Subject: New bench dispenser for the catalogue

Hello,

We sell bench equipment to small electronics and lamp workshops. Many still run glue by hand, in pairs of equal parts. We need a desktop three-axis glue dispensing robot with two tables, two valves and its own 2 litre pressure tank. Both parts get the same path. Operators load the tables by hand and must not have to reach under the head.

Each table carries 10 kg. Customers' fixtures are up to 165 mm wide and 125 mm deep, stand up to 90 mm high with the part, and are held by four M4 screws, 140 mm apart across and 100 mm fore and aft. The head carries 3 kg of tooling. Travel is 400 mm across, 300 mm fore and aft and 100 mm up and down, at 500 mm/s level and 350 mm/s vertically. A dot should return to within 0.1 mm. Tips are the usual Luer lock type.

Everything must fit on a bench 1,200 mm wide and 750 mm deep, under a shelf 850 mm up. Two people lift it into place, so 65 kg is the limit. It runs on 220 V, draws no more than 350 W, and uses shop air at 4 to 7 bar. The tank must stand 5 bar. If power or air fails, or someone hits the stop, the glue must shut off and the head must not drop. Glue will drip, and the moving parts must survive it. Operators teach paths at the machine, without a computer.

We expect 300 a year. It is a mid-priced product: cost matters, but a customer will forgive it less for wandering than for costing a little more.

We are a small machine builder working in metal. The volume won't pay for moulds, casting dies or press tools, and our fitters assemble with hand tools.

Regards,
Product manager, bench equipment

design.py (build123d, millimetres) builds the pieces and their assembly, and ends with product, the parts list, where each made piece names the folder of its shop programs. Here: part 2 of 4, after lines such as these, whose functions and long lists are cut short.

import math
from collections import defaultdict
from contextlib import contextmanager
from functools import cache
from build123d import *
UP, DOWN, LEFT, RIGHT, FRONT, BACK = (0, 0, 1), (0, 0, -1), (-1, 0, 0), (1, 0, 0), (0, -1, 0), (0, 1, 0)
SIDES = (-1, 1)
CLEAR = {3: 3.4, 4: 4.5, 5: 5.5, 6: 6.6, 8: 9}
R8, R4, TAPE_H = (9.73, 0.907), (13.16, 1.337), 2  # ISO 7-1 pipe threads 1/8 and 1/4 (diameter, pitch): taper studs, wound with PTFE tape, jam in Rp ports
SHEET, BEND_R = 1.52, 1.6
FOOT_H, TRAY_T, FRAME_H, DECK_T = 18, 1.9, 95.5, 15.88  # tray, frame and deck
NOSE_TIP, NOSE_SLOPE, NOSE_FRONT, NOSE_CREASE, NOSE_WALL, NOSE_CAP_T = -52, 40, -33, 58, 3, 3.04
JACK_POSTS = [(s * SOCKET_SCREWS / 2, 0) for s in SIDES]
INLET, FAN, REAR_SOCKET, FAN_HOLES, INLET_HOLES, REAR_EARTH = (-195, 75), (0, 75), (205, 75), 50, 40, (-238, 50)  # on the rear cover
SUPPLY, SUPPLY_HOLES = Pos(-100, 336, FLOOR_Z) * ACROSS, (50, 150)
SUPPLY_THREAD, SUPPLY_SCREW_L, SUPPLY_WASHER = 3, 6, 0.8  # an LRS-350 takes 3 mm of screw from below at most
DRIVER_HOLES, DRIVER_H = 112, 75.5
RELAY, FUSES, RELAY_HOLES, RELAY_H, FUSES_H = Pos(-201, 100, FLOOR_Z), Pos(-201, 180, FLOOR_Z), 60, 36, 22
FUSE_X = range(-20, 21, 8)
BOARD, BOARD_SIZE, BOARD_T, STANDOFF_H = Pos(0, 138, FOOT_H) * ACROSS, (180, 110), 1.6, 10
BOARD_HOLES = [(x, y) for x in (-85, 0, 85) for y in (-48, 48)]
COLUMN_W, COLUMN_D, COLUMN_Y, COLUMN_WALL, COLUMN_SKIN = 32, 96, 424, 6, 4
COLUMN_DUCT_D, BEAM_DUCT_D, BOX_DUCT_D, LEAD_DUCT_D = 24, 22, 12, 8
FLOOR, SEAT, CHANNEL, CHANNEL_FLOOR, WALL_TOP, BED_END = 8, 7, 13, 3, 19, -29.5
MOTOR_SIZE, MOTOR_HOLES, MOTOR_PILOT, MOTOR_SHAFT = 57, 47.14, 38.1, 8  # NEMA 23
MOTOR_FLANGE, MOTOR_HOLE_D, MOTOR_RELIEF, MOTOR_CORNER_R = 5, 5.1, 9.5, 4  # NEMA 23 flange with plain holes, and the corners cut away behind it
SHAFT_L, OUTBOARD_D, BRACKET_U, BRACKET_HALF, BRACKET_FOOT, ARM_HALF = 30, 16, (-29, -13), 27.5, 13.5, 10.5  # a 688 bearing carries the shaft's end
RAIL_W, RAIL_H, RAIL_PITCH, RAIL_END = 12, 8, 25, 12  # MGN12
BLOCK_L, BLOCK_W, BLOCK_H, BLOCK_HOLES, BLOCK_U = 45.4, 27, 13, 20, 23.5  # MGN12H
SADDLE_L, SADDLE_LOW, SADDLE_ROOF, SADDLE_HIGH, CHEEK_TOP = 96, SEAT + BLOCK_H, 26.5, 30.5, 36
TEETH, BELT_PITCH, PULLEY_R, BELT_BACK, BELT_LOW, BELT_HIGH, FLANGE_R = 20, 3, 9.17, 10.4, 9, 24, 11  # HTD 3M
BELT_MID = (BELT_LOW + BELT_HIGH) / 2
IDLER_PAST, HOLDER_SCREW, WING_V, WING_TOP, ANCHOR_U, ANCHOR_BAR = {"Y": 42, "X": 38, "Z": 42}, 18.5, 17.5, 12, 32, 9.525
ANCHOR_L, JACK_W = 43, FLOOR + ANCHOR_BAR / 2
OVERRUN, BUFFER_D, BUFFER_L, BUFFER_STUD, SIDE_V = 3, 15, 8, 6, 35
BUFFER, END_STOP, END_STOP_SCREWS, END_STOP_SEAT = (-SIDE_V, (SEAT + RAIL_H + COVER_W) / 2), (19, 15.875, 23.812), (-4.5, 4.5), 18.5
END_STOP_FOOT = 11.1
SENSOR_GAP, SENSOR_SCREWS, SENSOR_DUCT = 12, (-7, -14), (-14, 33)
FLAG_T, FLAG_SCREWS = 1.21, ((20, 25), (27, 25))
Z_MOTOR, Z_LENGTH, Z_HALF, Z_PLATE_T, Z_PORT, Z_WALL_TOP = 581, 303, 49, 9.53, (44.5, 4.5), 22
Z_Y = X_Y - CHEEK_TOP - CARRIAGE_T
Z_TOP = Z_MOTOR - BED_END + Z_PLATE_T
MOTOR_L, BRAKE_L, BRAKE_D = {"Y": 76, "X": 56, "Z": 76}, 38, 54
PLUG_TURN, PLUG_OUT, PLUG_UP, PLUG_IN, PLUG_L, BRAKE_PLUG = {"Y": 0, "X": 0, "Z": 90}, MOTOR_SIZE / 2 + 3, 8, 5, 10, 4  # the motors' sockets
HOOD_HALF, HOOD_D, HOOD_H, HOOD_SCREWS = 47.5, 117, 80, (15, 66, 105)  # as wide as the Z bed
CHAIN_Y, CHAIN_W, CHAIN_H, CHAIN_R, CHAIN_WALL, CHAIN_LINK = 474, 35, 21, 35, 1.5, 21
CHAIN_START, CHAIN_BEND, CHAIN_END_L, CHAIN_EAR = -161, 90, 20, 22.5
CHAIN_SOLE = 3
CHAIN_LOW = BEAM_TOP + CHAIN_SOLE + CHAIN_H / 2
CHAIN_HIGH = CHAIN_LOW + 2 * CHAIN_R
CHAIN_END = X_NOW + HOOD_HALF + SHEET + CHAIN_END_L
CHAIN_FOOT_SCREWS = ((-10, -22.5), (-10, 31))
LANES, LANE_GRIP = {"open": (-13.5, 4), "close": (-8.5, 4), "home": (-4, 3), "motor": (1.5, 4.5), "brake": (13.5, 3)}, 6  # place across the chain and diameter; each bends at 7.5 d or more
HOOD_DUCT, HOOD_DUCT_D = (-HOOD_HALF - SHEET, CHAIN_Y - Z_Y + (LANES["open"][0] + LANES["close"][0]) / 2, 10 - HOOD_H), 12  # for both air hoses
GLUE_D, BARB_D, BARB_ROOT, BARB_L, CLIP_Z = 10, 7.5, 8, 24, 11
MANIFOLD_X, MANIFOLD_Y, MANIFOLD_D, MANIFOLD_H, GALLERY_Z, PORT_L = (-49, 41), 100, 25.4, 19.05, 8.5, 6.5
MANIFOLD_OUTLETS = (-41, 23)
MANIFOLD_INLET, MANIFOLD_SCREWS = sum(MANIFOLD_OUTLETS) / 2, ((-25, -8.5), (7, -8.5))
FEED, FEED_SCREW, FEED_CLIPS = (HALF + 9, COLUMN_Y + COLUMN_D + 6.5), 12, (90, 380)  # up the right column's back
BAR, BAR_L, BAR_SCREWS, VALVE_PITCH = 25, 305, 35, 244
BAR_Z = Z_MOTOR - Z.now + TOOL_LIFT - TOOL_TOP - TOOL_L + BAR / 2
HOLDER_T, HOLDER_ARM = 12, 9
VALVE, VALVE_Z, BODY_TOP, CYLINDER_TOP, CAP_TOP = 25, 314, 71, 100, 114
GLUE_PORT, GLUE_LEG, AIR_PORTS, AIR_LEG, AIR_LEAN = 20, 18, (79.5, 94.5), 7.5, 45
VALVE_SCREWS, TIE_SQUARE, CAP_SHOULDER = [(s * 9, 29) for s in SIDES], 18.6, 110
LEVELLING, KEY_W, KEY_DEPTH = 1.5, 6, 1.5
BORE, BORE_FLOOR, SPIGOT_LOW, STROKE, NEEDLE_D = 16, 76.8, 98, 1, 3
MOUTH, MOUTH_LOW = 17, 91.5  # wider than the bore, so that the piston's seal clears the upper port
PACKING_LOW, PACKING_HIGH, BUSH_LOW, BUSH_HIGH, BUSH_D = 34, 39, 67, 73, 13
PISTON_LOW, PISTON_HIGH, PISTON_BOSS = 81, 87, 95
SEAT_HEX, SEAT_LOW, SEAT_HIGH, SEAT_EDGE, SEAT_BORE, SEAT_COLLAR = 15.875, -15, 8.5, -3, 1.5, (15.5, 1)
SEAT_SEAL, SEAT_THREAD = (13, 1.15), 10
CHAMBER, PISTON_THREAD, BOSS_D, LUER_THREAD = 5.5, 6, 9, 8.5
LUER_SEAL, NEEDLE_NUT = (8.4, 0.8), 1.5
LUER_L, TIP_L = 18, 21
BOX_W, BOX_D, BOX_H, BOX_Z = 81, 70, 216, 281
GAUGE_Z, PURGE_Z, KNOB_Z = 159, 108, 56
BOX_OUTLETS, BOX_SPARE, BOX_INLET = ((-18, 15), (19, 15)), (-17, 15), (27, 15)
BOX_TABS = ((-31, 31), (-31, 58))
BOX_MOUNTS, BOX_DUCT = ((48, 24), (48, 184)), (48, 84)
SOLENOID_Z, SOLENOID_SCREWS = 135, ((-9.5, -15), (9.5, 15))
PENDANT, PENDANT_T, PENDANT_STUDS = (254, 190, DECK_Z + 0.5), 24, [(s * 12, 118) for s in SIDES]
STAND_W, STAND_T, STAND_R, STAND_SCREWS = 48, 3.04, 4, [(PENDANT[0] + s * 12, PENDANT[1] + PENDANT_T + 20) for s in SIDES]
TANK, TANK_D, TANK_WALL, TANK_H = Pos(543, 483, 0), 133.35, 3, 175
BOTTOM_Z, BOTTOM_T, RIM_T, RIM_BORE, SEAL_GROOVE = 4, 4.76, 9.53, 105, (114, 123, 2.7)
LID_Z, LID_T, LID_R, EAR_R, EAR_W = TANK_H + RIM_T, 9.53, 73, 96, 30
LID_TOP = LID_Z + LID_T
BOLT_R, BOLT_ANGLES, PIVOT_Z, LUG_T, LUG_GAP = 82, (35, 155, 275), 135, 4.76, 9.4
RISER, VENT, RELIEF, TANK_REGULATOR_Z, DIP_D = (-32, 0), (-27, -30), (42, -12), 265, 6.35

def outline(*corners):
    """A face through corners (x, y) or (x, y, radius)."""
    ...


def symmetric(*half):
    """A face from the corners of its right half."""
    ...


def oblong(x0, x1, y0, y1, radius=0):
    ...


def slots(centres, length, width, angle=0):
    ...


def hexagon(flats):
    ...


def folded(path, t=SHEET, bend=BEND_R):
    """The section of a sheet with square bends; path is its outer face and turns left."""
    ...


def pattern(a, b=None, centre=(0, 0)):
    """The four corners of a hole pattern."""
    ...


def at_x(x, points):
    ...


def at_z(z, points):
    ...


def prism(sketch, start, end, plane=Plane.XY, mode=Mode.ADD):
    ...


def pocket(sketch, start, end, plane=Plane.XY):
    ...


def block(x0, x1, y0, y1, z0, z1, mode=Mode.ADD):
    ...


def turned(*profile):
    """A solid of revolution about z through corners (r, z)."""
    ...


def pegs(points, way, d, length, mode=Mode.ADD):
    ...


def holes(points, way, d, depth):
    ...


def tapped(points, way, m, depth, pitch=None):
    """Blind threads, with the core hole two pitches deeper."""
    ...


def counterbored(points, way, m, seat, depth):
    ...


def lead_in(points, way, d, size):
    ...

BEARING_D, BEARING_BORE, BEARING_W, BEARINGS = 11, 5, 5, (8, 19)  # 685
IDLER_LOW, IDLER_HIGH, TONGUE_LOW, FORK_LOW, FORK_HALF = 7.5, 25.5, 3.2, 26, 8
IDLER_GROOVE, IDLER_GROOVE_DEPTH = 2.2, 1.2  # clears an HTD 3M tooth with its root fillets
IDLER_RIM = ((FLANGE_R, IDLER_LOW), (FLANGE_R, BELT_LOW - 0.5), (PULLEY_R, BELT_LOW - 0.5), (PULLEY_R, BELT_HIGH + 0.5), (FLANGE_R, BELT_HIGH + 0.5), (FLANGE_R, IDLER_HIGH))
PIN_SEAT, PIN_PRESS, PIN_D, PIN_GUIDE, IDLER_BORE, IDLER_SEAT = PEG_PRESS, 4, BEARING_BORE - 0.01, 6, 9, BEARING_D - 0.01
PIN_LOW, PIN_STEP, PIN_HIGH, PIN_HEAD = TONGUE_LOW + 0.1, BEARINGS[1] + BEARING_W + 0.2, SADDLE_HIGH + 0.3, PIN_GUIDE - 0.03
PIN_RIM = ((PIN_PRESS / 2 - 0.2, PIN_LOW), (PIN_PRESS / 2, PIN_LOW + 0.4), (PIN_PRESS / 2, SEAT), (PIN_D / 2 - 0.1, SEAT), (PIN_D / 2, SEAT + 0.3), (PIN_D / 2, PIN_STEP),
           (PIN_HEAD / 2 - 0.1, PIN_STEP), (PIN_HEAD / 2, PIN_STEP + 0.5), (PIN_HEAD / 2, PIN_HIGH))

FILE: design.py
@cache
def make_idler():
    """Toothed like the pulley; its grooves run out through both flanges"""
    r, low, high = IDLER_SEAT / 2, BEARINGS[0] + BEARING_W, BEARINGS[1]
    with BuildPart() as part:
        turned(*IDLER_RIM, (r + 0.3, IDLER_HIGH), (r, IDLER_HIGH - 0.3), (r, high), (IDLER_BORE / 2, high), (IDLER_BORE / 2, low), (r, low), (r, IDLER_LOW + 0.3), (r + 0.3, IDLER_LOW))
        with Locations((0, 0, BELT_MID)), PolarLocations(PULLEY_R - IDLER_GROOVE_DEPTH + IDLER_GROOVE / 2, TEETH):
            Cylinder(IDLER_GROOVE / 2, IDLER_HIGH - IDLER_LOW, mode=Mode.SUBTRACT)
    return part.part


@cache
def make_idler_pin():
    """Slips through the fork's upper leg and the bearings, and is pressed to its shoulder into the tongue, which lies on the press table; its step keeps the bearings down."""
    with BuildPart() as part:
        turned((0, PIN_LOW), *PIN_RIM, (0, PIN_HIGH))
    return part.part


@cache
def make_idler_holder():
    """A fork that carries the pin at both ends. Its tongue slides in the bed's channel; two screws in the slots lock it."""
    front, back = HOLDER_SCREW - 6, HOLDER_SCREW + 6
    with BuildPart() as part:
        block(-FORK_HALF, back, 0.3 - CHANNEL, CHANNEL - 0.3, TONGUE_LOW, SEAT)
        prism(symmetric((CHANNEL - 0.3, SEAT), (CHANNEL - 0.3, FLOOR), (21.5, FLOOR), (21.5, WING_TOP), (FORK_HALF, WING_TOP), (FORK_HALF, SADDLE_HIGH)), front, back, Plane.YZ)
        block(-FORK_HALF, front, -FORK_HALF, FORK_HALF, FORK_LOW, SADDLE_HIGH)
        pocket(slots([(HOLDER_SCREW, s * WING_V) for s in SIDES], 8.5, 4.5), FLOOR, WING_TOP)
        holes([(0, 0, SEAT)], DOWN, PIN_SEAT, SEAT)
        holes([(0, 0, SADDLE_HIGH)], DOWN, PIN_GUIDE, SADDLE_HIGH - FORK_LOW)
        lead_in([(0, 0, SADDLE_HIGH)], DOWN, PIN_GUIDE, 0.3)
        holes([(back, 0, JACK_W)], LEFT, 4, back - front)
    return part.part


@cache
def make_anchor():
    """The jack screw pulls the idler holder toward it, until each strand of the belt has 90 N."""
    with BuildPart() as part:
        Box(ANCHOR_BAR, ANCHOR_L, ANCHOR_BAR)
        holes([(0, s * WING_V, ANCHOR_BAR / 2) for s in SIDES], DOWN, 4.5, ANCHOR_BAR)
        holes([(ANCHOR_BAR / 2, 0, 0)], LEFT, 4.5, ANCHOR_BAR)
    return part.part


@cache
def make_end_stop():
    """Takes the 1.7 kN of a loaded table that runs into it at full speed. Its head is as wide as the buffer, and its foot stands in the rail's seat."""
    length, width, height = END_STOP
    with BuildPart() as part:
        Box(*END_STOP)
        for s in SIDES:
            block(-length, length, s * END_STOP_FOOT / 2, s * width, -height, RAIL_H - height / 2, Mode.SUBTRACT)
        counterbored([(u, 0, height / 2) for u in END_STOP_SCREWS], DOWN, 4, height - END_STOP_SEAT, height)
    return part.part


@cache
def make_home_flag():
    """Screwed to the saddle's end; the blade breaks the sensor's beam."""
    edge = SIDE_V + FLAG_T / 2
    with BuildPart() as part:
        prism(folded([(0, 15.5), (0, edge), (-14, edge)], FLAG_T), SADDLE_LOW + 0.5, SADDLE_HIGH - 1)
        block(-14, -7, edge - FLAG_T, edge, SEAT + RAIL_H + 1.5, SADDLE_LOW + 0.5)
        holes(at_x(0, FLAG_SCREWS), LEFT, 3.4, FLAG_T)
    return part.part


def make_motor_hood():
    """Back and left side of the Z motor's housing, which is open below; it comes off for the plugs."""
    half, back = HOOD_HALF + SHEET, HOOD_D + SHEET
    with BuildPart() as part:
        prism(folded([(half, back), (-half, back), (-half, 0.5)]), -HOOD_H, 0)
        holes([(-half, at, -Z_PLATE_T / 2) for at in HOOD_SCREWS], RIGHT, 3.8, SHEET)
        holes([HOOD_DUCT], RIGHT, HOOD_DUCT_D, SHEET)  # its grommet carries the air hoses over those from the air box
        pocket(slots([(0, -20 - 9 * k) for k in range(5)], 44, 4), -back, -HOOD_D, Plane.XZ)  # vents
    return part.part


def make_hood_side():
    """The chain ends on it; the plugs of motor and brake face its window, and pass through it"""
    y, z = CHAIN_Y - Z_Y, CHAIN_HIGH - Z_TOP
    with BuildPart() as part:
        prism(oblong(0.5, HOOD_D - 0.3, -HOOD_H, 0, 1), HOOD_HALF, HOOD_HALF + SHEET, Plane.YZ)
        holes([(HOOD_HALF, at, -Z_PLATE_T / 2) for at in HOOD_SCREWS], RIGHT, 3.8, SHEET)
        pocket(oblong(y - CHAIN_W / 2, y + CHAIN_W / 2, z - 10, z + 10, 2), HOOD_HALF, HOOD_HALF + SHEET, Plane.YZ)
        holes([(HOOD_HALF, y + s * CHAIN_EAR, z) for s in SIDES], RIGHT, 4.2, SHEET)
    return part.part


GALLERY_D, GALLERY_L = round(R8[0] - R8[1], 1), MANIFOLD_X[1] - MANIFOLD_OUTLETS[0] - 1


def make_glue_manifold():
    """Stands on the hood's roof: inlet behind, two outlets on top, and a plug in the gallery's mouth"""
    h = MANIFOLD_D / 2
    with BuildPart() as part:
        block(*MANIFOLD_X, -h, h, 0, MANIFOLD_H)
        for point, way, depth in manifold_ports():
            holes([point], way, R8[0], PORT_L)
            holes([point], way, GALLERY_D, depth)
        holes(at_z(0, MANIFOLD_SCREWS), UP, CLEAR[3], MANIFOLD_H)
    return part.part


def manifold_ports():
    """Mouth, way in and drilled depth."""
    return [((MANIFOLD_X[1], 0, GALLERY_Z), LEFT, GALLERY_L), ((MANIFOLD_INLET, MANIFOLD_D / 2, GALLERY_Z), FRONT, MANIFOLD_D / 2 - 1),
            *[((x, 0, MANIFOLD_H), DOWN, MANIFOLD_H - GALLERY_Z - 1) for x in MANIFOLD_OUTLETS]]


# Crossbar and needle valves

def crossbar_section():
    """25 x 25 profile with four 6 mm T-slots."""
    with BuildSketch() as section:
        RectangleRounded(BAR, BAR, 1.5)
        Circle(2.1, mode=Mode.SUBTRACT)
        slot = symmetric((2.9, 4.5), (6, 7.6), (6, BAR / 2 - 2), (3.1, BAR / 2 - 2), (3.1, BAR / 2))
        with PolarLocations(0, 4):
            add(slot, mode=Mode.SUBTRACT)
    return section.sketch


def make_crossbar():
    with BuildPart() as part:
        prism(crossbar_section(), -BAR_L / 2, BAR_L / 2, Plane.YZ)
    return part.part


@cache
def make_valve_clamp():
    """Hooks over the crossbar and is drawn down on it by a T-nut, which sets the nozzle spacing; its key keeps the valve upright"""
    h = BAR / 2
    with BuildPart() as part:
        prism(outline((-h, -h), (-h, h), (10, h), (10, h + HOLDER_ARM), (-h - HOLDER_T, h + HOLDER_ARM), (-h - HOLDER_T, -h)), -VALVE / 2, VALVE / 2, Plane.YZ)
        block(0.025 - KEY_W / 2, KEY_W / 2 - 0.025, 0.2 - KEY_DEPTH - h - HOLDER_T, -h - HOLDER_T, -h, h + HOLDER_ARM)
        holes([(0, 0, h)], UP, 5.5, HOLDER_ARM)
        holes([(x, -h, VALVE_Z + z - BAR_Z) for x, z in VALVE_SCREWS], FRONT, 4, HOLDER_T)
    return part.part


WINDOW = (48, 64)


@cache
def make_valve_body():
    """Fluid section. Leaked glue leaves by the window, through which the packing nut is tightened from behind."""
    h = VALVE / 2
    with BuildPart() as part:
        prism(oblong(-h, h, 0, BODY_TOP), -h, h, Plane.XZ)
        pocket(oblong(-6.5, 6.5, *WINDOW, 3.5), -h, h, Plane.XZ)
        holes([(0, 0, BODY_TOP)], DOWN, BUSH_D, BODY_TOP - BUSH_LOW)
        lead_in([(0, 0, BODY_TOP)], DOWN, BUSH_D, 0.4)
        holes([(0, 0, BODY_TOP)], DOWN, 11.2, BODY_TOP - WINDOW[0] + 0.5)
        holes([(0, 0, WINDOW[0])], DOWN, 8, 8)  # M8 x 1
        holes([(0, 0, WINDOW[0])], DOWN, 7, WINDOW[0] - PACKING_LOW)
        holes([(0, 0, 0)], UP, NEEDLE_D + 0.2, PACKING_LOW)
        holes([(0, 0, 0)], UP, CHAMBER, GLUE_PORT + 5)
        tapped([(0, 0, 0)], UP, 10, SEAT_THREAD, 1)
        holes([(0, 0, 0)], UP, *SEAT_SEAL)
        tapped([(0, -h, GLUE_PORT)], BACK, R8[0], PORT_L, R8[1])
        holes([(0, -h, GLUE_PORT)], BACK, 3.5, h)
        pocket(slots(VALVE_SCREWS, CLEAR[4] + 2 * LEVELLING, CLEAR[4], 90), -h, h, Plane.XZ)  # it slides on the clamp's key to level the two tips
        block(-KEY_W / 2, KEY_W / 2, h - KEY_DEPTH, h, 0, WINDOW[0] + 1, Mode.SUBTRACT)
        tapped(at_z(BODY_TOP, pattern(TIE_SQUARE)), DOWN, 3, 8)
    return part.part


@cache
def make_valve_cylinder():
    """Air section: the lower port opens the valve and the upper one shuts it."""
    h = VALVE / 2
    with BuildPart() as part:
        prism(oblong(-h, h, -h, h, 1), BODY_TOP, CYLINDER_TOP)
        holes([(0, 0, CYLINDER_TOP)], DOWN, BORE, CYLINDER_TOP - BORE_FLOOR)
        holes([(0, 0, CYLINDER_TOP)], DOWN, MOUTH, CYLINDER_TOP - MOUTH_LOW)
        lead_in([(0, 0, MOUTH_LOW)], DOWN, BORE, (MOUTH - BORE) / 2)
        holes([(0, 0, CYLINDER_TOP)], DOWN, MOUTH + 4, 1.2)
        holes([(0, 0, BODY_TOP)], UP, BUSH_D, BUSH_HIGH - BODY_TOP + 0.1)
        lead_in([(0, 0, BODY_TOP)], UP, BUSH_D, 0.4)
        holes([(0, 0, BODY_TOP)], UP, 5.5, BUSH_HIGH - BODY_TOP + 2)
        holes([(0, 0, BODY_TOP)], UP, NEEDLE_D + 0.2, BORE_FLOOR - BODY_TOP)
        holes(at_z(BODY_TOP, pattern(TIE_SQUARE)), UP, 3.4, CYLINDER_TOP - BODY_TOP)
        holes([(0, -h, z) for z in AIR_PORTS], BACK, 5, 6)
    return part.part


@cache
def make_valve_cap():
    """Its boss lifts the lock nut over the screws' heads, for a spanner."""
    h = VALVE / 2
    with BuildPart() as part:
        prism(oblong(-h, h, -h, h, 1), CYLINDER_TOP, CAP_SHOULDER)
        pegs([(0, 0, CAP_SHOULDER)], UP, 18, CAP_TOP - CAP_SHOULDER)
        pegs([(0, 0, SPIGOT_LOW)], UP, MOUTH - 0.1, CYLINDER_TOP - SPIGOT_LOW)
        tapped([(0, 0, CAP_TOP)], DOWN, 8, 8, 1)
        holes([(0, 0, SPIGOT_LOW)], UP, 6, CAP_TOP - SPIGOT_LOW)
        holes(at_z(CAP_TOP, pattern(TIE_SQUARE)), DOWN, 3.4, CAP_TOP - CYLINDER_TOP)
    return part.part


SEAT_SPIGOT = ((SEAT_COLLAR[0] / 2, -SEAT_COLLAR[1]), (SEAT_COLLAR[0] / 2, 0), (4.25, 0), (4.25, 2), (5, 2), (5, SEAT_HIGH - 0.7), (4.3, SEAT_HIGH))


@cache
def make_valve_seat():
    """M10 x 1, drawn with 5 N m until its collar bears on the body, round an O-ring; the needle shuts the edge of its fine bore."""
    with BuildPart() as part:
        prism(hexagon(SEAT_HEX), SEAT_LOW, -SEAT_COLLAR[1])
        turned((0, -SEAT_COLLAR[1]), *SEAT_SPIGOT, (0, SEAT_HIGH))
        holes([(0, 0, SEAT_HIGH)], DOWN, CHAMBER, SEAT_HIGH - SEAT_EDGE)
        holes([(0, 0, SEAT_LOW)], UP, SEAT_BORE, SEAT_HIGH - SEAT_LOW)
        tapped([(0, 0, SEAT_LOW)], UP, 6, LUER_THREAD)
        holes([(0, 0, SEAT_LOW)], UP, *LUER_SEAL)
    return part.part


NEEDLE_TIP, NEEDLE_THREAD, NEEDLE_TOP, NEEDLE_GROUND = SEAT_EDGE - 0.8, PISTON_LOW - 3.5, PISTON_LOW + 5, NEEDLE_D - 0.02
NEEDLE_CONE = ((SEAT_BORE / 2 - 0.4, NEEDLE_TIP), (NEEDLE_GROUND / 2, SEAT_EDGE + NEEDLE_GROUND - SEAT_BORE))


@cache
def make_needle():
    """Hardened and ground rod with a cone below and an M3 above"""
    with BuildPart() as part:
        turned((0, NEEDLE_TIP), *NEEDLE_CONE, (NEEDLE_GROUND / 2, NEEDLE_THREAD), (NEEDLE_D / 2, NEEDLE_THREAD), (NEEDLE_D / 2, NEEDLE_TOP - 0.4),
               (NEEDLE_D / 2 - 0.4, NEEDLE_TOP), (0, NEEDLE_TOP))
    return part.part


PISTON_R, PISTON_GROOVE = BORE / 2 - 0.05, (13.5, PISTON_LOW + 2, PISTON_LOW + 4)


@cache
def make_piston():
    """Its boss guides the spring and meets the stroke screw"""
    d, low, high = PISTON_GROOVE
    with BuildPart() as part:
        turned((0, PISTON_LOW), (PISTON_R - 0.3, PISTON_LOW), (PISTON_R, PISTON_LOW + 0.3), (PISTON_R, low), (d / 2, low), (d / 2, high), (PISTON_R, high),
               (PISTON_R, PISTON_HIGH), (BOSS_D / 2, PISTON_HIGH), (BOSS_D / 2, PISTON_BOSS), (0, PISTON_BOSS))
        tapped([(0, 0, PISTON_LOW)], UP, 3, PISTON_THREAD)
    return part.part


PACKING_D, PACKING_BORE = 6.96, NEEDLE_D


@cache
def make_packing():
    """Squeezed onto the needle by its nut"""
    with BuildPart() as part:
        pegs([(0, 0, PACKING_LOW)], UP, PACKING_D, PACKING_HIGH - PACKING_LOW)
        holes([(0, 0, PACKING_LOW)], UP, PACKING_BORE, PACKING_HIGH - PACKING_LOW)
    return part.part


PACKING_NUT = ((3.3, PACKING_HIGH), (3.3, 41.5), (4, 42.2), (4, 49), (3.3, 49), (3.3, 51), (5.4, 51), (5.4, 61))
TOMMY_D, TOMMY_DEPTH, NUT_SLOT = 2, 2.3, (1.6, 1.5)
TOMMY_HOLES = [(Vector(RIGHT).rotate(Axis.Z, 36 * k), (53, 56.5)[k % 2]) for k in range(10)]  # way out and height


@cache
def make_packing_nut():
    """M8 x 1, run in by its slot. A pin swings 47 degrees in the body's window, and finds the next hole after 36."""
    (r, top), (width, depth) = PACKING_NUT[-1], NUT_SLOT
    with BuildPart() as part:
        turned((1.6, PACKING_HIGH), *PACKING_NUT, (1.6, top))
        for out, z in TOMMY_HOLES:
            holes([out * r + (0, 0, z)], tuple(-out), TOMMY_D, TOMMY_DEPTH)
        block(-r, r, -width / 2, width / 2, top - depth, top, Mode.SUBTRACT)
    return part.part


BUSH_R, BUSH_BORE = BUSH_D / 2 - 0.03, 3.15
BUSH_RIM = ((BUSH_R - 0.3, BUSH_LOW), (BUSH_R, BUSH_LOW + 0.3), (BUSH_R, BUSH_HIGH - 0.3), (BUSH_R - 0.3, BUSH_HIGH))


@cache
def make_guide_bush():
    """Guides the needle, centres the cylinder on the body and keeps the rod seal in"""
    with BuildPart() as part:
        turned((BUSH_BORE / 2, BUSH_LOW), *BUSH_RIM, (BUSH_BORE / 2, BUSH_HIGH))
    return part.part


STROKE_LOW, STROKE_GROOVE = PISTON_BOSS + STROKE, (3.5, 100, 102)
STROKE_SCREW = ((2.65, STROKE_LOW), (2.95, STROKE_LOW + 0.3), (2.95, 107.5), (3.3, 107.5), (4, 108.2), (4, 119), (3.3, 119), (3.3, 121), (5.5, 121), (5.5, 127))


@cache
def make_stroke_screw():
    """M8 x 1; sets how far the needle lifts."""
    d, low, high = STROKE_GROOVE
    r = STROKE_SCREW[1][0]
    with BuildPart() as part:
        turned((0, STROKE_LOW), *STROKE_SCREW[:2], (r, low), (d / 2, low), (d / 2, high), (r, high), *STROKE_SCREW[2:], (0, STROKE_SCREW[-1][1]))
    return part.part


SPRING_D, SPRING_WIRE, SPRING_FREE = 12.5, 1.3, 18.5


@cache
def make_valve_spring():
    """Its 33 N shut the valve when the air fails; 0.4 MPa lifts the piston with 78 N"""
    with BuildPart() as part:
        pegs([(0, 0, 0)], UP, SPRING_D, SPIGOT_LOW - PISTON_HIGH)
        holes([(0, 0, 0)], UP, SPRING_D - 2 * SPRING_WIRE, SPIGOT_LOW - PISTON_HIGH)
    return part.part


# Air box

def make_air_box_panel():
    with BuildPart() as part:
        prism(folded([(BOX_D, BOX_H), (0, BOX_H), (0, 0), (BOX_D, 0)]), -BOX_W / 2, BOX_W / 2 - 0.5, Plane.YZ)
        for z, d in ((GAUGE_Z, 40.5), (PURGE_Z, 12.3), (KNOB_Z, 30.5)):
            holes([(0, 0, z)], BACK, d, SHEET)
        holes(at_z(BOX_H, BOX_OUTLETS), DOWN, 12.3, SHEET)
        holes(at_z(0, [BOX_SPARE, BOX_INLET]), UP, 12.3, SHEET)
        holes(at_z(0, BOX_TABS), UP, 4.2, BOX_H)
    return part.part


def make_air_box_case():
    h, zone = BOX_W / 2, 2 * SHEET + BEND_R
    with BuildPart() as part:
        prism(folded([(h, SHEET + 0.3), (h, BOX_D), (-h, BOX_D), (-h, SHEET + 0.3)]), zone + 1, BOX_H - zone - 1)
        block(5 - h, h - 5, BOX_D - SHEET, BOX_D, SHEET + 0.4, BOX_H - SHEET - 0.4)
        tabs = folded([(16 - h, BOX_H - SHEET), (-h, BOX_H - SHEET), (-h, SHEET), (16 - h, SHEET)])
        prism(tabs, 6 - BOX_D, -25, Plane.XZ)
        holes(at_z(0, BOX_TABS), UP, 4.2, BOX_H)
        holes(at_x(h, BOX_MOUNTS), LEFT, 4.5, SHEET)
        holes(at_x(h, [BOX_DUCT]), LEFT, BOX_DUCT_D, SHEET)
        holes([(x, BOX_D, SOLENOID_Z + z) for x, z in SOLENOID_SCREWS], FRONT, 4.2, SHEET)
    return part.part


# Pressure tank, TIG welded

def make_tank_shell():
    with BuildPart() as part:
        pegs([(0, 0, 0)], UP, TANK_D, TANK_H)
        holes([(0, 0, 0)], UP, TANK_D - 2 * TANK_WALL, TANK_H)
    return part.part


def make_tank_bottom():
    with BuildPart() as part:
        pegs([(0, 0, 0)], UP, TANK_D - 2 * TANK_WALL - 0.2, BOTTOM_T)
    return part.part


def make_tank_rim():
    inner, outer, depth = SEAL_GROOVE
    with BuildPart() as part:
        turned((RIM_BORE / 2, 0), (TANK_D / 2, 0), (TANK_D / 2, RIM_T), (outer / 2, RIM_T), (outer / 2, RIM_T - depth), (inner / 2, RIM_T - depth), (inner / 2, RIM_T), (RIM_BORE / 2, RIM_T))
    return part.part


@cache
def make_tank_lug():
    root = math.sqrt(TANK_D ** 2 - LUG_GAP ** 2) / 2 - BOLT_R
    with BuildPart() as part:
        prism(outline((root, -15), (9, -15, 3), (12, 15, 3), (root, 15)), -LUG_T / 2, LUG_T / 2)
        holes([(0, 0, LUG_T / 2)], DOWN, 8.5, LUG_T)
    return part.part


def make_tank_lid():
    with BuildPart() as part:
        with BuildSketch():
            Circle(LID_R)
            with PolarLocations(EAR_R - 20, 3, BOLT_ANGLES[0]):
                RectangleRounded(40, EAR_W, 4)
            with PolarLocations(BOLT_R + 10, 3, BOLT_ANGLES[0]):
                SlotCenterToCenter(20, 9.6, mode=Mode.SUBTRACT)
        extrude(amount=LID_T)
        holes(at_z(0, [(0, 0), RISER]), UP, R4[0], LID_T)
        holes(at_z(0, [VENT, RELIEF]), UP, R8[0], LID_T)
    return part.part


DIP_L, DIP_WALL, DIP_MITRE, DIP_TOP = 188, 0.9, 30, 6


def make_dip_tube():
    """Cut on the slant so that the bottom can't shut it"""
    with BuildPart() as part:
        pegs([(0, 0, -DIP_D)], UP, DIP_D, DIP_L + DIP_D)
        holes([(0, 0, -DIP_D)], UP, DIP_D - 2 * DIP_WALL, DIP_L + DIP_D)
        split(bisect_by=Plane.XY.rotated((0, -DIP_MITRE, 0)))
    return part.part


def make_controller_board():
    """Four-axis motion controller"""
    with BuildPart() as part:
        with BuildSketch():
            Rectangle(*BOARD_SIZE)
        extrude(amount=BOARD_T)
        holes(at_z(0, BOARD_HOLES), UP, 3.2, BOARD_T)
    return part.part


# Standard parts

def screw(m, length, top, *head):
    with BuildPart() as part:
        turned((0, -length), (m / 2, -length), *head, (0, top))
        pocket(hexagon(0.7 * m), top - 0.4 * m, top)
    return part.part


@cache
def make_cap_screw(m, length):
    """ISO 4762"""
    r = {3: 5.5, 4: 7, 5: 8.5, 6: 10, 8: 13}[m] / 2
    return screw(m, length, m, (m / 2, 0), (r, 0), (r, 0.9 * m), (0.9 * r, m))


@cache
def make_button_screw(m, length):
    """ISO 7380"""
    return screw(m, length, 0.55 * m, (m / 2, 0), (0.95 * m, 0), (0.95 * m, 0.08 * m), (0.8 * m, 0.3 * m), (0.45 * m, 0.55 * m))


@cache
def make_flat_screw(m, length):
    """ISO 10642"""
    return screw(m, length, 0, (m / 2, -0.62 * m), (1.12 * m, 0))


@cache
def make_supply_screw():
    """M4 button head with its captive spring and plain washers as one solid"""
    t = SUPPLY_WASHER
    with BuildPart() as part:
        add(Pos(0, 0, 2 * t) * make_button_screw(4, SUPPLY_SCREW_L))
        turned((0, 0), (4.5, 0), (4.5, t), (3.5, t), (3.5, 2 * t), (0, 2 * t))
    return part.part


@cache
def make_set_screw():
    return screw(3, 4, 0, (1.5, 0))


@cache
def make_pivot_bolt():
    with BuildPart() as part:
        prism(hexagon(13), 0, 5.3)
        pegs([(0, 0, 0)], DOWN, 8, 30)
    return part.part


@cache
def make_nut(m, flats, height):
    with BuildPart() as part:
        prism(hexagon(flats), 0, height)
        holes([(0, 0, 0)], UP, m, height)
    return part.part


@cache
def make_ring(bore, d, height):
    """Washers, sleeves, standoffs and bearing rings."""
    with BuildPart() as part:
        turned((bore / 2, 0), (d / 2, 0), (d / 2, height), (bore / 2, height))
    return part.part


@cache
def make_dowel(d, length):
    """ISO 2338"""
    r, c = d / 2, d / 10
    with BuildPart() as part:
        turned((0, 0), (r - c, 0), (r, c), (r, length - c), (r - c, length), (0, length))
    return part.part


@cache
def make_o_ring(bore, cord):
    with BuildPart() as part:
        Torus((bore + cord) / 2, cord / 2)
    return part.part


@cache
def make_clinch_nut(m, shank, d):
    with BuildPart() as part:
        turned((m / 2, -0.9), (shank / 2, -0.9), (shank / 2, 0), (d / 2, 0), (d / 2, m / 2), (m / 2, m / 2))
    return part.part


@cache
def make_grommet(hole, length):
    r = hole / 2 + 0.2
    with BuildPart() as part:
        turned((r - 1, -length), (r, -length), (r, 0), (r + 1, 0), (r + 1, 1, 0.6), (r - 1, 1, 0.6))
    return part.part


@cache
def make_lock_nut(m, flats, height, top):
    """ISO 10511"""
    with BuildPart() as part:
        add(make_nut(m, flats, height))
        turned((m / 2, height), (0.47 * flats, height), (0.4 * flats, top), (m / 2, top))
    return part.part


@cache
def make_buffer():
    with BuildPart() as part:
        turned((0, -BUFFER_STUD), (2, -BUFFER_STUD), (2, 0), (BUFFER_D / 2, 0), (BUFFER_D / 2, BUFFER_L, 1), (0, BUFFER_L))
    return part.part


@cache
def make_t_nut():
    with BuildPart() as part:
        prism(symmetric((4.75, -3.5), (4.75, 0), (2.9, 0), (2.9, 1.5)), -6, 6, Plane.YZ)
        holes([(0, 0, 1.5)], DOWN, 5, 5)
    return part.part


@cache
def make_foot():
    with BuildPart() as part:
        turned((0, 0), (16.5, 0, 4), (19.5, FOOT_H), (4, FOOT_H), (4, FOOT_H + 14), (0, FOOT_H + 14))
    return part.part


# Bought motion parts

def plug_nose(width):
    """Keyed by a cut corner."""
    return outline((-width / 2, -2.5), (width / 2, -2.5), (width / 2, 1), (width / 2 - 1.5, 2.5), (-width / 2, 2.5))

@cache
def make_plug(width):
    with BuildPart() as part:
        prism(plug_nose(width + 0.04), PLUG_OUT - PLUG_IN, PLUG_OUT, Plane.YZ)
        prism(oblong(-width / 2 - 1, width / 2 + 1, -3.5, 3.5, 1), PLUG_OUT, PLUG_OUT + PLUG_L, Plane.YZ)
    return part.part


@cache
def make_motor(kind):
    """NEMA 23 stator with end bells and a socket on its side. The screws' heads lie behind the flange, in the relieved corners."""
    h, length = MOTOR_SIZE / 2, MOTOR_L[kind]
    with BuildPart() as part:
        prism(oblong(-h, h, -h, h, MOTOR_CORNER_R), -length, 0)
        for x, y in pattern(MOTOR_SIZE):
            pocket(oblong(x - MOTOR_RELIEF, x + MOTOR_RELIEF, y - MOTOR_RELIEF, y + MOTOR_RELIEF, MOTOR_CORNER_R), -length, -MOTOR_FLANGE)
        turned((0, 0), (MOTOR_PILOT / 2, 0), (MOTOR_PILOT / 2, 1.2), (MOTOR_PILOT / 2 - 0.4, 1.6), (0, 1.6))
        block(h, PLUG_OUT, -8, 8, PLUG_UP - length - 4, PLUG_UP - length + 4)
        pocket(Pos(0, PLUG_UP - length) * plug_nose(14), PLUG_OUT - PLUG_IN, PLUG_OUT, Plane.YZ)
        holes([(0, 0, -9)], DOWN, 36, length - 18)
        holes(at_z(0, pattern(MOTOR_HOLES)), DOWN, MOTOR_HOLE_D, MOTOR_FLANGE)
        holes([(0, 0, 1.6)], DOWN, MOTOR_SHAFT + 0.06, length + 1.6)
    return part.part


@cache
def make_rotor(kind):
    length = MOTOR_L[kind]
    with BuildPart() as part:
        pegs([(0, 0, -9.1)], DOWN, 35.6, length - 18.2)
        pegs([(0, 0, IDLER_HIGH)], DOWN, MOTOR_SHAFT, IDLER_HIGH - 1 + length + (20 if kind == "Z" else 0))
        pegs([(0, 0, 0)], UP, MOTOR_SHAFT - 0.02, SHAFT_L)
        block(3.5, 5, -4, 4, 6, 21, Mode.SUBTRACT)
    return part.part


def make_brake():
    with BuildPart() as part:
        turned((4.1, 0), (BRAKE_D / 2, 0), (BRAKE_D / 2, -BRAKE_L, 2), (0, -BRAKE_L), (0, -22), (4.1, -22))
        block(BRAKE_D / 2 - 2, PLUG_OUT, -5, 5, -BRAKE_PLUG - 3.5, -BRAKE_PLUG + 3.5)
        pocket(Pos(0, -BRAKE_PLUG) * plug_nose(8), PLUG_OUT - PLUG_IN, PLUG_OUT, Plane.YZ)
    return part.part


@cache
def make_pulley():
    with BuildPart() as part:
        turned((MOTOR_SHAFT / 2, IDLER_LOW), *IDLER_RIM, (MOTOR_SHAFT / 2, IDLER_HIGH))
        with Locations((0, 0, BELT_MID)), PolarLocations(PULLEY_R - 0.3, TEETH):
            Cylinder(0.95, BELT_HIGH - BELT_LOW + 1, mode=Mode.SUBTRACT)
        for way in (RIGHT, BACK):
            holes([(0, 0, BELT_MID)], way, 3, FLANGE_R)
    return part.part


@cache
def make_belt(span):
    with BuildPart() as part:
        prism(slots([(span / 2, 0)], span + 2 * BELT_BACK, 2 * BELT_BACK), BELT_LOW, BELT_HIGH)
        pocket(slots([(span / 2, 0)], span + 2 * PULLEY_R, 2 * PULLEY_R), BELT_LOW, BELT_HIGH)
    return part.part


@cache
def make_rail(m):
    end = m.rail_holes[-1] + RAIL_END
    with BuildPart() as part:
        prism(symmetric((6, 0), (6, 4.8), (5.2, 5.8), (6, 6.8), (6, RAIL_H)), -end, end, Plane.YZ)
        holes([(u, 0, RAIL_H) for u in m.rail_holes], DOWN, 3.5, RAIL_H)
        holes([(u, 0, RAIL_H) for u in m.rail_holes], DOWN, 6, 4.5)
    return part.part


@cache
def make_guide_block():
    with BuildPart() as part:
        block(-16.2, 16.2, -BLOCK_W / 2, BLOCK_W / 2, 3, BLOCK_H)
        block(-BLOCK_L / 2, BLOCK_L / 2, -13, 13, 3.2, BLOCK_H - 0.5)  # end caps and wipers
        block(-BLOCK_L, BLOCK_L, -RAIL_W / 2 - 0.03, RAIL_W / 2 + 0.03, 0, RAIL_H + 0.05, Mode.SUBTRACT)
        for s in SIDES:  # ball rows
            prism(outline((s * 6.1, 4.75), (s * 5.26, 5.8), (s * 6.1, 6.85)), -16.2, 16.2, Plane.YZ)
        holes(at_z(BLOCK_H, pattern(BLOCK_HOLES)), DOWN, 3, 3.5)
    return part.part


@cache
def make_home_switch():
    with BuildPart() as part:
        block(-3, 3, -5.5, 5.5, 0, 15)
        block(-3, 3, -2, 2, 8, 15, Mode.SUBTRACT)
        block(-17.5, -3, -4.5, 4.5, 0, 2)
        holes([(u, 0, 0) for u in SENSOR_SCREWS], UP, 3.4, 2)
    return part.part


def chain_side(half):
    """The chain's side view out to half from its centre line; five links lie in the bend."""
    def edge(r):
        turn = [math.radians(a) for a in (-72, -36, 0, 36, 72)]
        mid, reach = CHAIN_LOW + CHAIN_R, r / math.cos(math.radians(18))
        return [(CHAIN_START, mid - r), *[(CHAIN_BEND + reach * math.cos(a), mid + reach * math.sin(a)) for a in turn], (CHAIN_END, mid + r)]
    return outline(*edge(CHAIN_R + half), *edge(CHAIN_R - half)[::-1])


def make_drag_chain():
    """All links as one band that folds, with their cross bars and pivots"""
    half, inside = CHAIN_W / 2, CHAIN_W / 2 - CHAIN_WALL
    straight = lambda start, z, angle: [Location((x, 0, z), (0, angle, 0)) for x in range(CHAIN_BEND - CHAIN_LINK // 2, round(start) + 8, -CHAIN_LINK)]
    bend = [Pos(CHAIN_BEND, 0, CHAIN_LOW + CHAIN_R) * Rot(0, -a, 0) * Pos(0, 0, -CHAIN_R - 1.5) for a in range(18, 180, 36)]
    with BuildPart() as part:
        prism(chain_side(CHAIN_H / 2), -half, half, Plane.XZ)
        pocket(chain_side(CHAIN_H / 2 - CHAIN_WALL), -inside, inside, Plane.XZ)
        with Locations(*straight(CHAIN_START, CHAIN_LOW, 0), *bend, *straight(CHAIN_END, CHAIN_HIGH, 180)):
            Box(11, 2 * inside, CHAIN_H + 8, mode=Mode.SUBTRACT)
            with Locations((0, 0, CHAIN_H / 2)):
                Box(2, CHAIN_W, 9, mode=Mode.SUBTRACT)
            with Locations(*[(0, s * half, 0) for s in SIDES]):
                Cylinder(4, 1.4, rotation=(90, 0, 0))
    return part.part


def chain_bracket():
    """End link, open on top; cables and hoses are pushed down into its comb."""
    block(-CHAIN_END_L, 0, -CHAIN_W / 2, CHAIN_W / 2, -CHAIN_H / 2, CHAIN_H / 2)
    block(-CHAIN_END_L, -LANE_GRIP, CHAIN_WALL - CHAIN_W / 2, CHAIN_W / 2 - CHAIN_WALL, CHAIN_WALL - CHAIN_H / 2, CHAIN_H / 2, Mode.SUBTRACT)
    for s in SIDES:  # cheeks that snap over the next link's pivots
        prism(oblong(-10, 18, -8, 8, 4), *sorted((s * CHAIN_W / 2, s * (CHAIN_W / 2 + CHAIN_WALL))), Plane.XZ)
    holes([(CHAIN_LINK // 2, -CHAIN_W, 0)], BACK, 8.2, 2 * CHAIN_W)
    for y, d in LANES.values():
        holes([(0, y, 0)], LEFT, d, LANE_GRIP)
        block(-LANE_GRIP, 0, y - 0.4 * d, y + 0.4 * d, 0, CHAIN_H / 2, Mode.SUBTRACT)


def make_chain_foot():
    with BuildPart() as part:
        block(-CHAIN_END_L, 0, -27, 35.5, -CHAIN_H / 2 - CHAIN_SOLE, -CHAIN_H / 2)
        chain_bracket()
        holes(at_z(-CHAIN_H / 2, CHAIN_FOOT_SCREWS), DOWN, 3.4, CHAIN_SOLE)
    return part.part


def make_chain_flange():
    with BuildPart() as part:
        block(-CHAIN_END_L, 3 - CHAIN_END_L, -CHAIN_EAR - 4.5, CHAIN_EAR + 4.5, -CHAIN_H / 2, CHAIN_H / 2)
        chain_bracket()
        holes([(-CHAIN_END_L, s * CHAIN_EAR, 0) for s in SIDES], RIGHT, 3.4, 3)
    return part.part


@cache
def make_chain_line(d, bore=0):
    """Only the length of a cable or hose that rolls with the chain; each runs on unbroken"""
    with BuildPart() as part:
        with BuildLine(Plane.XZ):
            Line((CHAIN_START - LANE_GRIP, CHAIN_LOW), (CHAIN_BEND, CHAIN_LOW))
            CenterArc((CHAIN_BEND, CHAIN_LOW + CHAIN_R), CHAIN_R, -90, 180)
            Line((CHAIN_BEND, CHAIN_HIGH), (CHAIN_END - LANE_GRIP, CHAIN_HIGH))
        with BuildSketch(Plane((CHAIN_START - LANE_GRIP, 0, CHAIN_LOW), z_dir=RIGHT)):
            Circle(d / 2)
            if bore:
                Circle(bore / 2, mode=Mode.SUBTRACT)
        sweep()
    return part.part


# Bought electrics; panel parts have the panel's face at z = 0

@cache
def make_push_button():
    with BuildPart() as part:
        turned((0, -32), (8, -32), (8, -16), (9.5, -16), (9.5, 0), (11, 0), (11, 0.6), (9, 2), (7.6, 2), (7.6, 1), (7, 1), (7, 2), (0, 2))
    return part.part


def make_stop_switch():
    with BuildPart() as part:
        turned((0, -18), (11, -18), (11, 0), (14, 0), (14, 7, 1), (6, 7), (6, 11), (0, 11))
        block(-8, 8, -7, 7, -42, -18)
    return part.part


def make_stop_mushroom():
    with BuildPart() as part:
        turned((0, 11), (15.5, 11, 1), (15.5, 20, 3), (8, 22), (0, 22))
    return part.part


def make_rocker_switch():
    with BuildPart() as part:
        prism(oblong(-15.75, 15.75, -12.75, 12.75, 1), 0, 2.5)
        prism(oblong(-13.9, 13.9, -10.9, 10.9, 2), -22, 0)
        block(-11, 11, -9, 9, -3, 2.5, Mode.SUBTRACT)
        for s in SIDES:  # catches behind the panel
            prism(outline((s * 13.8, -NOSE_WALL), (s * 14.4, -NOSE_WALL), (s * 13.8, -10)), -4, 4, Plane.XZ)
            block(s * 12, s * 13, -11, 11, -16, -0.5, Mode.SUBTRACT)
    return part.part


def make_rocker():
    with BuildPart() as part:
        prism(outline((-10.8, -3), (10.8, -3), (10.8, 3), (0, 3.6), (-10.8, 6.5)), -8.8, 8.8, Plane.XZ)
    return part.part


@cache
def make_socket_shell():
    """Its flange lies behind the panel, with two threaded bushes."""
    with BuildPart() as part:
        prism(oblong(-15.4, 15.4, -6.25, 6.25, 1), -1, 0)
        prism(oblong(-9.5, 9.5, -5.4, 5.4, 2.5), -9, -1)
        pegs(at_z(-1, JACK_POSTS), DOWN, 5.4, 3)
        holes(at_z(0, JACK_POSTS), DOWN, 3, 4)
    return part.part


@cache
def make_jack_post():
    with BuildPart() as part:
        prism(hexagon(5), 0, 4.5)
        pegs([(0, 0, 0)], DOWN, 3, 7)
        holes([(0, 0, 4.5)], DOWN, 3, 4)
    return part.part


@cache
def make_socket_insert():
    with BuildPart() as part:
        prism(symmetric((7, -4, 2), (8.5, 4, 2)), 0, 6)
        holes([(2.77 * k, 1.42, 6) for k in range(-2, 3)] + [(2.77 * (k + 0.5), -1.42, 6) for k in range(-2, 2)], DOWN, 1.1, 5)
    return part.part


def make_pendant_plug():
    """Hood and thumb screws as one solid"""
    with BuildPart() as part:
        prism(oblong(-9.3, 9.3, -4.9, 4.9, 2.5), 0.5, 7)
        prism(symmetric((15.5, 7), (15.5, 22), (7, 38)), -7, 7, Plane.XZ)
        pocket(symmetric((7, -4, 2), (8.5, 4, 2)), 0, 6)
        pegs(at_z(7, JACK_POSTS), DOWN, 3, 4)
        pegs(at_z(22, JACK_POSTS), UP, 5, 16)
    return part.part


def make_mains_inlet():
    with BuildPart() as part:
        prism(oblong(-24, 24, -17.5, 17.5, 3), 0, 3)
        prism(oblong(-13.7, 13.7, -15.7, 15.7, 2), -45, 0)
        pocket(symmetric((12, -4), (12, 7), (7, 12)), -14, 3)
        for x, y in ((-7, 2), (0, 6), (7, 2)):
            block(x - 1, x + 1, y - 2, y + 2, -14, 0)
        block(-11, 11, -14, -7, 3, 4)  # fuse drawer
        holes([(s * INLET_HOLES / 2, 0, 0) for s in SIDES], UP, 3.4, 3)
    return part.part


def make_fan():
    """Frame and impeller as one solid"""
    with BuildPart() as part:
        prism(oblong(-30, 30, -30, 30, 4), 0, 20)
        holes([(0, 0, 0)], UP, 56, 20)
        pegs([(0, 0, 1)], UP, 25, 18)
        with Locations((0, 0, 10)), PolarLocations(20, 7):
            Box(17, 14, 1, rotation=(45, 0, 0))
        holes(at_z(0, pattern(FAN_HOLES)), UP, 4, 20)
    return part.part


def make_power_supply():
    with BuildPart() as part:
        block(-57.5, 57.5, -107.5, 107.5, 0, 30)
        block(-50, 50, -107.5, -92, 18, 30, Mode.SUBTRACT)  # terminal strip
        pocket(slots([(0, 30 + 8 * k) for k in range(7)], 50, 4), 28, 30)
        holes(at_z(0, pattern(*SUPPLY_HOLES)), UP, 4, SUPPLY_THREAD)
    return part.part


@cache
def make_stepper_driver():
    """Stands on its narrow side."""
    with BuildPart() as part:
        block(-59, 59, -17, 17, 0, 4)
        block(-51, 51, -17, 17, 4, 65)
        block(-46, -4, -6, 6, 65, DRIVER_H)  # signal plugs
        block(4, 46, -6, 6, 65, DRIVER_H)  # supply and motor plug
        holes([(s * DRIVER_HOLES / 2, 0, 0) for s in SIDES], UP, 4.5, 4)
    return part.part


def make_stop_relay():
    with BuildPart() as part:
        block(-35, 35, -8, 8, 0, 4)
        block(-25, 25, -17, 17, 0, RELAY_H)
        holes([(s * RELAY_HOLES / 2, 0, 0) for s in SIDES], UP, 4.5, 4)
    return part.part


def make_fuse_block():
    with BuildPart() as part:
        block(-35, 35, -8, 8, 0, 4)
        block(-25, 25, -20, 20, 0, FUSES_H)
        with Locations(*[(x, 0, FUSES_H + 3) for x in FUSE_X]):
            Box(4, 11, 6)
        holes([(s * RELAY_HOLES / 2, 0, 0) for s in SIDES], UP, 4.5, 4)
    return part.part


LUG_RING = 0.8


@cache
def make_earth_lug():
    with BuildPart() as part:
        add(make_ring(4.3, 9, LUG_RING))
        block(3, 16, -2, 2, 0, LUG_RING)
        pegs([(8, 0, 2.2)], RIGHT, 4, 8)
    return part.part


KEY_COLUMNS, KEY_ROWS, SCREEN = (-18.6, -6.2, 6.2, 18.6), (19.5, 28.2, 36.9, 45.6, 56, 67, 78.5, 88.5), (-30.5, 30.5, 108, 148.5)
KEY_FIELD = (-25.5, 25.5, 14, 94.5)


def pendant_keys():
    with BuildSketch() as keys:
        with Locations(*[(x, y) for x in KEY_COLUMNS for y in KEY_ROWS if y < KEY_ROWS[-1] or abs(x) > 10]):
            RectangleRounded(10, 7.4, 1.2)
        with Locations((0, KEY_ROWS[-1])):
            RectangleRounded(16, 7.4, 1.2)
    return keys.sketch


def make_pendant():
    """Its face lies at z = 0."""
    with BuildPart() as part:
        prism(symmetric((0, -1.5, 110), (33.5, 4, 6), (33.5, 73, 40), (42.5, 95, 30), (42.5, 160, 4), (0, 168.5, 130)), -PENDANT_T, 0)
        fillet(part.edges().group_by(Axis.Z)[0] + part.edges().group_by(Axis.Z)[-1], 3)
        pocket(oblong(*SCREEN), -2, 0)
        pocket(pendant_keys(), -2, 0)
        pocket(oblong(*KEY_FIELD), -3, -2)
        pegs(at_z(-PENDANT_T, PENDANT_STUDS), DOWN, 6, STAND_T + 0.5)
        pegs(at_z(-PENDANT_T - STAND_T - 0.5, PENDANT_STUDS), DOWN, 11, 2)
    return part.part


def make_pendant_screen():
    with BuildPart() as part:
        prism(oblong(*SCREEN), -2, -0.6)
    return part.part


def make_pendant_keypad():
    with BuildPart() as part:
        prism(oblong(*KEY_FIELD), -3, -2)
        prism(pendant_keys(), -2, 1)
    return part.part


def make_purge_button():
    with BuildPart() as part:
        turned((0, -20), (6, -20), (6, 0), (7.5, 0), (7.5, 3), (5, 3), (5, 6, 1.5), (0, 6))
    return part.part


# Bought pneumatics and fittings

def make_panel_gauge():
    with BuildPart() as part:
        turned((0, -30), (5, -30), (5, -20), (20, -20), (20, 0), (23, 0), (23, 5, 2), (19, 5), (19, 0), (0, 0))
    return part.part


def make_tank_gauge():
    with BuildPart() as part:
        turned((0, -24), (R8[0] / 2, -24), (R8[0] / 2, -15), (20.5, -15, 2), (20.5, 5, 1), (19, 5), (19, 0), (0, 0))
    return part.part


@cache
def make_gauge_dial():
    with BuildPart() as part:
        pegs([(0, 0, 0)], UP, 38, 1)
        with Locations((0, 0, 1)), PolarLocations(15.5, 11, -45, 297):
            Box(4, 0.7, 0.8, mode=Mode.SUBTRACT)
    return part.part


@cache
def make_gauge_pointer():
    with BuildPart() as part:
        pegs([(0, 0, 1)], UP, 4, 2)
        prism(outline((-7, -1.2), (15, -0.3), (15, 0.3), (-7, 1.2)), 2, 2.6)
    return part.part


REGULATOR_PORTS = -31


def regulator(port, gauge_port, sides):
    """AR2000 with an M30 x 1.5 neck: air passes along y, gauge ports along x."""
    with BuildPart() as part:
        prism(oblong(-18, 18, -18, 18, 5), -45, -14)
        turned((0, -14), (17.5, -14), (17.5, 0), (15, 0), (15, 9), (11.5, 9), (11.5, 12), (14, 12), (13.5, 36, 2), (0, 36))
        with Locations((0, 0, 26)), PolarLocations(14.5, 10):
            Cylinder(1.8, 22, mode=Mode.SUBTRACT)
        for s in SIDES:
            holes([(0, s * 18, REGULATOR_PORTS)], (0, -s, 0), port, 9)
        holes([(0, -18, REGULATOR_PORTS)], BACK, 3.5, 36)
        for s in sides:
            holes([(s * 18, 0, REGULATOR_PORTS)], (-s, 0, 0), gauge_port, 8)
            holes([(s * 18, 0, REGULATOR_PORTS)], (-s, 0, 0), 2, 18)
    return part.part


def make_air_regulator():
    return regulator(4, 4, SIDES)


def make_tank_regulator():
    return regulator(R4[0], R8[0], [1])


@cache
def make_luer_adapter():
    with BuildPart() as part:
        turned((0.75, 7), (3, 7), (3, 0), (5, 0), (5, -3), (6, -4), (6, 2 - LUER_L), (5, -LUER_L), (3.5, -LUER_L), (3.5, 7 - LUER_L), (0.75, 7 - LUER_L))
        with Locations((0, 0, -LUER_L / 2)), PolarLocations(6.2, 12):  # grip
            Cylinder(0.8, LUER_L, mode=Mode.SUBTRACT)
    return part.part


@cache
def make_dispensing_tip():
    with BuildPart() as part:
        turned((0.45, 7), (3.5, 7), (3.5, 0), (1.6, -9), (0.8, -9), (0.8, -TIP_L), (0.45, -TIP_L))
    return part.part


@cache
def make_bulkhead_fitting():
    with BuildPart() as part:
        turned((0, -16), (6, -16), (6, 8), (5, 11), (0, 11))
        prism(hexagon(15), 0, 4)
        holes([(0, 0, 11)], DOWN, 4, 27)
        holes([(0, 0, 11)], DOWN, 6, 4)
    return part.part


@cache
def make_release_ring(d, height):
    with BuildPart() as part:
        turned((2, -4), (3, -4), (3, 0), (d / 2, 0), (d / 2, height), (2, height))
    return part.part


def make_air_inlet_plug():
    with BuildPart() as part:
        turned((0, -16), (6, -16), (6, 14), (8, 16), (8, 21), (6.5, 22), (6.5, 25), (4.5, 26), (4.5, 28), (6.5, 29), (6.5, 33), (5, 34), (0, 34))
        prism(hexagon(15), 0, 7)
        holes([(0, 0, 34)], DOWN, 4, 50)
    return part.part


def make_solenoid_valve():
    with BuildPart() as part:
        block(-13.5, 13.5, -24, 30, 0, 18)
        block(-10, 10, -54, -24, 0.5, 17.5)  # coil
        counterbored(at_z(18, SOLENOID_SCREWS), DOWN, 3, 2, 18)
        holes([(-13.5, y, 9) for y in (-8, 0, 8)], RIGHT, 4, 6)  # supply between the exhausts
        holes([(s * 6, 30, 9) for s in SIDES], FRONT, 4, 6)
    return part.part


Y_BRANCH, Y_REACH = 5.2, 30


@cache
def make_y_fitting():
    with BuildPart() as part:
        pegs([(0, 0, 0)], UP, 11, 14)
        prism(slots([(0, 0)], 2 * Y_BRANCH + 11.5, 11.5), 12, 17)
        pegs([(s * Y_BRANCH, 0, 17) for s in SIDES], UP, 11, Y_REACH - 17)
        holes([(0, 0, 0)], UP, 4, 15)
        holes([(s * Y_BRANCH, 0, Y_REACH) for s in SIDES], DOWN, 4, Y_REACH - 14)
        holes([(0, 0, 4), *[(s * Y_BRANCH, 0, Y_REACH) for s in SIDES]], DOWN, 6, 4)
        block(-Y_BRANCH, Y_BRANCH, -1.5, 1.5, 13.5, 16, Mode.SUBTRACT)
    return part.part


@cache
def make_air_elbow():
    """Its stud points to -z and its tube leaves toward +y."""
    with BuildPart() as part:
        turned((0, -3.5), (2.5, -3.5), (2.5, 0), (4, 0), (4, AIR_LEG), (0, AIR_LEG))
        pegs([(0, -4.5, AIR_LEG)], BACK, 9, 15)
        pegs([(0, 10.5, AIR_LEG)], BACK, 6, 1)
        pegs([(0, 11.5, AIR_LEG)], BACK, 9, 1.5)
        holes([(0, 0, -3.5)], UP, 2, 3.5 + AIR_LEG)
        holes([(0, 13, AIR_LEG)], FRONT, 4, 15)
    return part.part


@cache
def make_glue_elbow():
    with BuildPart() as part:
        turned((0, -5), (R8[0] / 2, -5), (R8[0] / 2, TAPE_H), (6.3, TAPE_H), (6.3, GLUE_LEG), (0, GLUE_LEG))
        with Locations((0, 0, GLUE_LEG)):
            Sphere(6.9)
        pegs([(0, 0, GLUE_LEG)], BACK, 13, 11)
        prism(hexagon(14), 11, 23, Plane((0, 0, GLUE_LEG), UP, BACK))
        holes([(0, 0, -5)], UP, 5, 5 + GLUE_LEG)
        holes([(0, 23, GLUE_LEG)], FRONT, 6, 26)
        holes([(0, 23, GLUE_LEG)], FRONT, R8[0], 8)
    return part.part


def hose_union(thread, bore):
    """Taper stud, hexagon and barb."""
    r = BARB_D / 2
    barbs = [corner for z in (10, 14.5, 19) for corner in ((r, z), (r + 0.35, z), (r, z + 3))]
    with BuildPart() as part:
        turned((0, -5), (thread / 2, -5), (thread / 2, 3), (r, 3), *barbs, (r - 0.4, BARB_L), (0, BARB_L))
        prism(hexagon(14), TAPE_H, BARB_ROOT)
        holes([(0, 0, -5)], UP, 5, BARB_L + 5)
        holes([(0, 0, -5)], UP, bore, 5 + DIP_TOP)
    return part.part


@cache
def make_glue_union():
    return hose_union(R8[0], 6)


def make_outlet_union():
    return hose_union(R4[0], DIP_D)


@cache
def make_hose_end():
    """Only the length of a glue hose that is stretched over the barb; it runs on unbroken"""
    with BuildPart() as part:
        turned((BARB_D / 2, BARB_ROOT), (5.4, BARB_ROOT), (5.4, BARB_L - 2), (GLUE_D / 2, BARB_L), (BARB_D / 2, BARB_L))
    return part.part


@cache
def make_hose_clip():
    """Band, housing and worm as one solid"""
    with BuildPart() as part:
        pegs([(0, 0, CLIP_Z)], UP, 12, 8)
        block(-4, 4, -8.5, -4, CLIP_Z + 0.3, CLIP_Z + 7.7)
        pegs([(-6, -8.8, CLIP_Z + 4)], RIGHT, 6.4, 12)
        prism(Pos(-8.8, CLIP_Z + 4) * hexagon(6), -10, -6, Plane.YZ)
        block(-10, -8.5, -9.3, -8.3, CLIP_Z, CLIP_Z + 8, Mode.SUBTRACT)
        holes([(0, 0, CLIP_Z)], UP, 10.4, 8)
    return part.part


@cache
def make_thread_tape(d):
    """Only the turns that stand out of the port"""
    with BuildPart() as part:
        turned((d / 2, 0), (d / 2 + 2, 0), (d / 2 + 2, TAPE_H, 1), (d / 2, TAPE_H))
    return part.part


def make_pipe_plug():
    with BuildPart() as part:
        pegs([(0, 0, TAPE_H)], DOWN, R8[0], TAPE_H + 5)
        prism(hexagon(12), TAPE_H, TAPE_H + 5)
    return part.part


@cache
def make_p_clip():
    back = COLUMN_Y + COLUMN_D - FEED[1]
    with BuildPart() as part:
        Cylinder(-back - 0.1, 10)
        block(0, FEED_SCREW + 5, back, back + 2, -5, 5)
        Cylinder(GLUE_D / 2, 10, mode=Mode.SUBTRACT)
        holes([(FEED_SCREW, back, 0)], BACK, 4.5, 2)
    return part.part


@cache
def make_cable_tie():
    """Round one glue hose and two air hoses."""
    with BuildPart() as part:
        Cylinder(8.2, 3.6)
        block(7.5, 12, -2.5, 2.5, -2.5, 2.5)
        Cylinder(7.2, 5, mode=Mode.SUBTRACT)
    return part.part


RISER_L = TANK_REGULATOR_Z - 18 - LID_TOP


def make_riser_nipple():
    with BuildPart() as part:
        pegs([(0, 0, -7)], UP, R4[0], RISER_L + 14)
        prism(hexagon(15), TAPE_H, 9)
        prism(hexagon(15), 26, 36)
        holes([(0, 0, -7)], UP, 7, RISER_L + 14)
    return part.part


STEM_SQUARE, VENT_TURN, AIR_COCK_L = 3.4, -60, 46


def ball_cock(thread, length, turn=0):
    """Body with its open passage; the square stem points to -y."""
    with BuildPart() as part:
        turned((0, -7), (thread / 2, -7), (thread / 2, TAPE_H), (7, TAPE_H), (7, length - 3), (5, length), (0, length))
        prism(hexagon(16), 6, 33)
        pegs([(0, 0, 17)], FRONT, 8, 12)
        stem = Plane((0, 0, 17), RIGHT, FRONT)
        prism(Rot(0, 0, turn) * oblong(*[s * STEM_SQUARE / 2 for s in SIDES * 2]), 12, 15, stem)
        prism(hexagon(7), 15, 17, stem)  # the lever's nut
        holes([(0, 0, -7)], UP, 6, length + 7)
    return part.part


def make_air_cock():
    with BuildPart() as part:
        add(ball_cock(R4[0], AIR_COCK_L))
        prism(hexagon(14.5), 36, 42)  # its push-in inlet
    return part.part
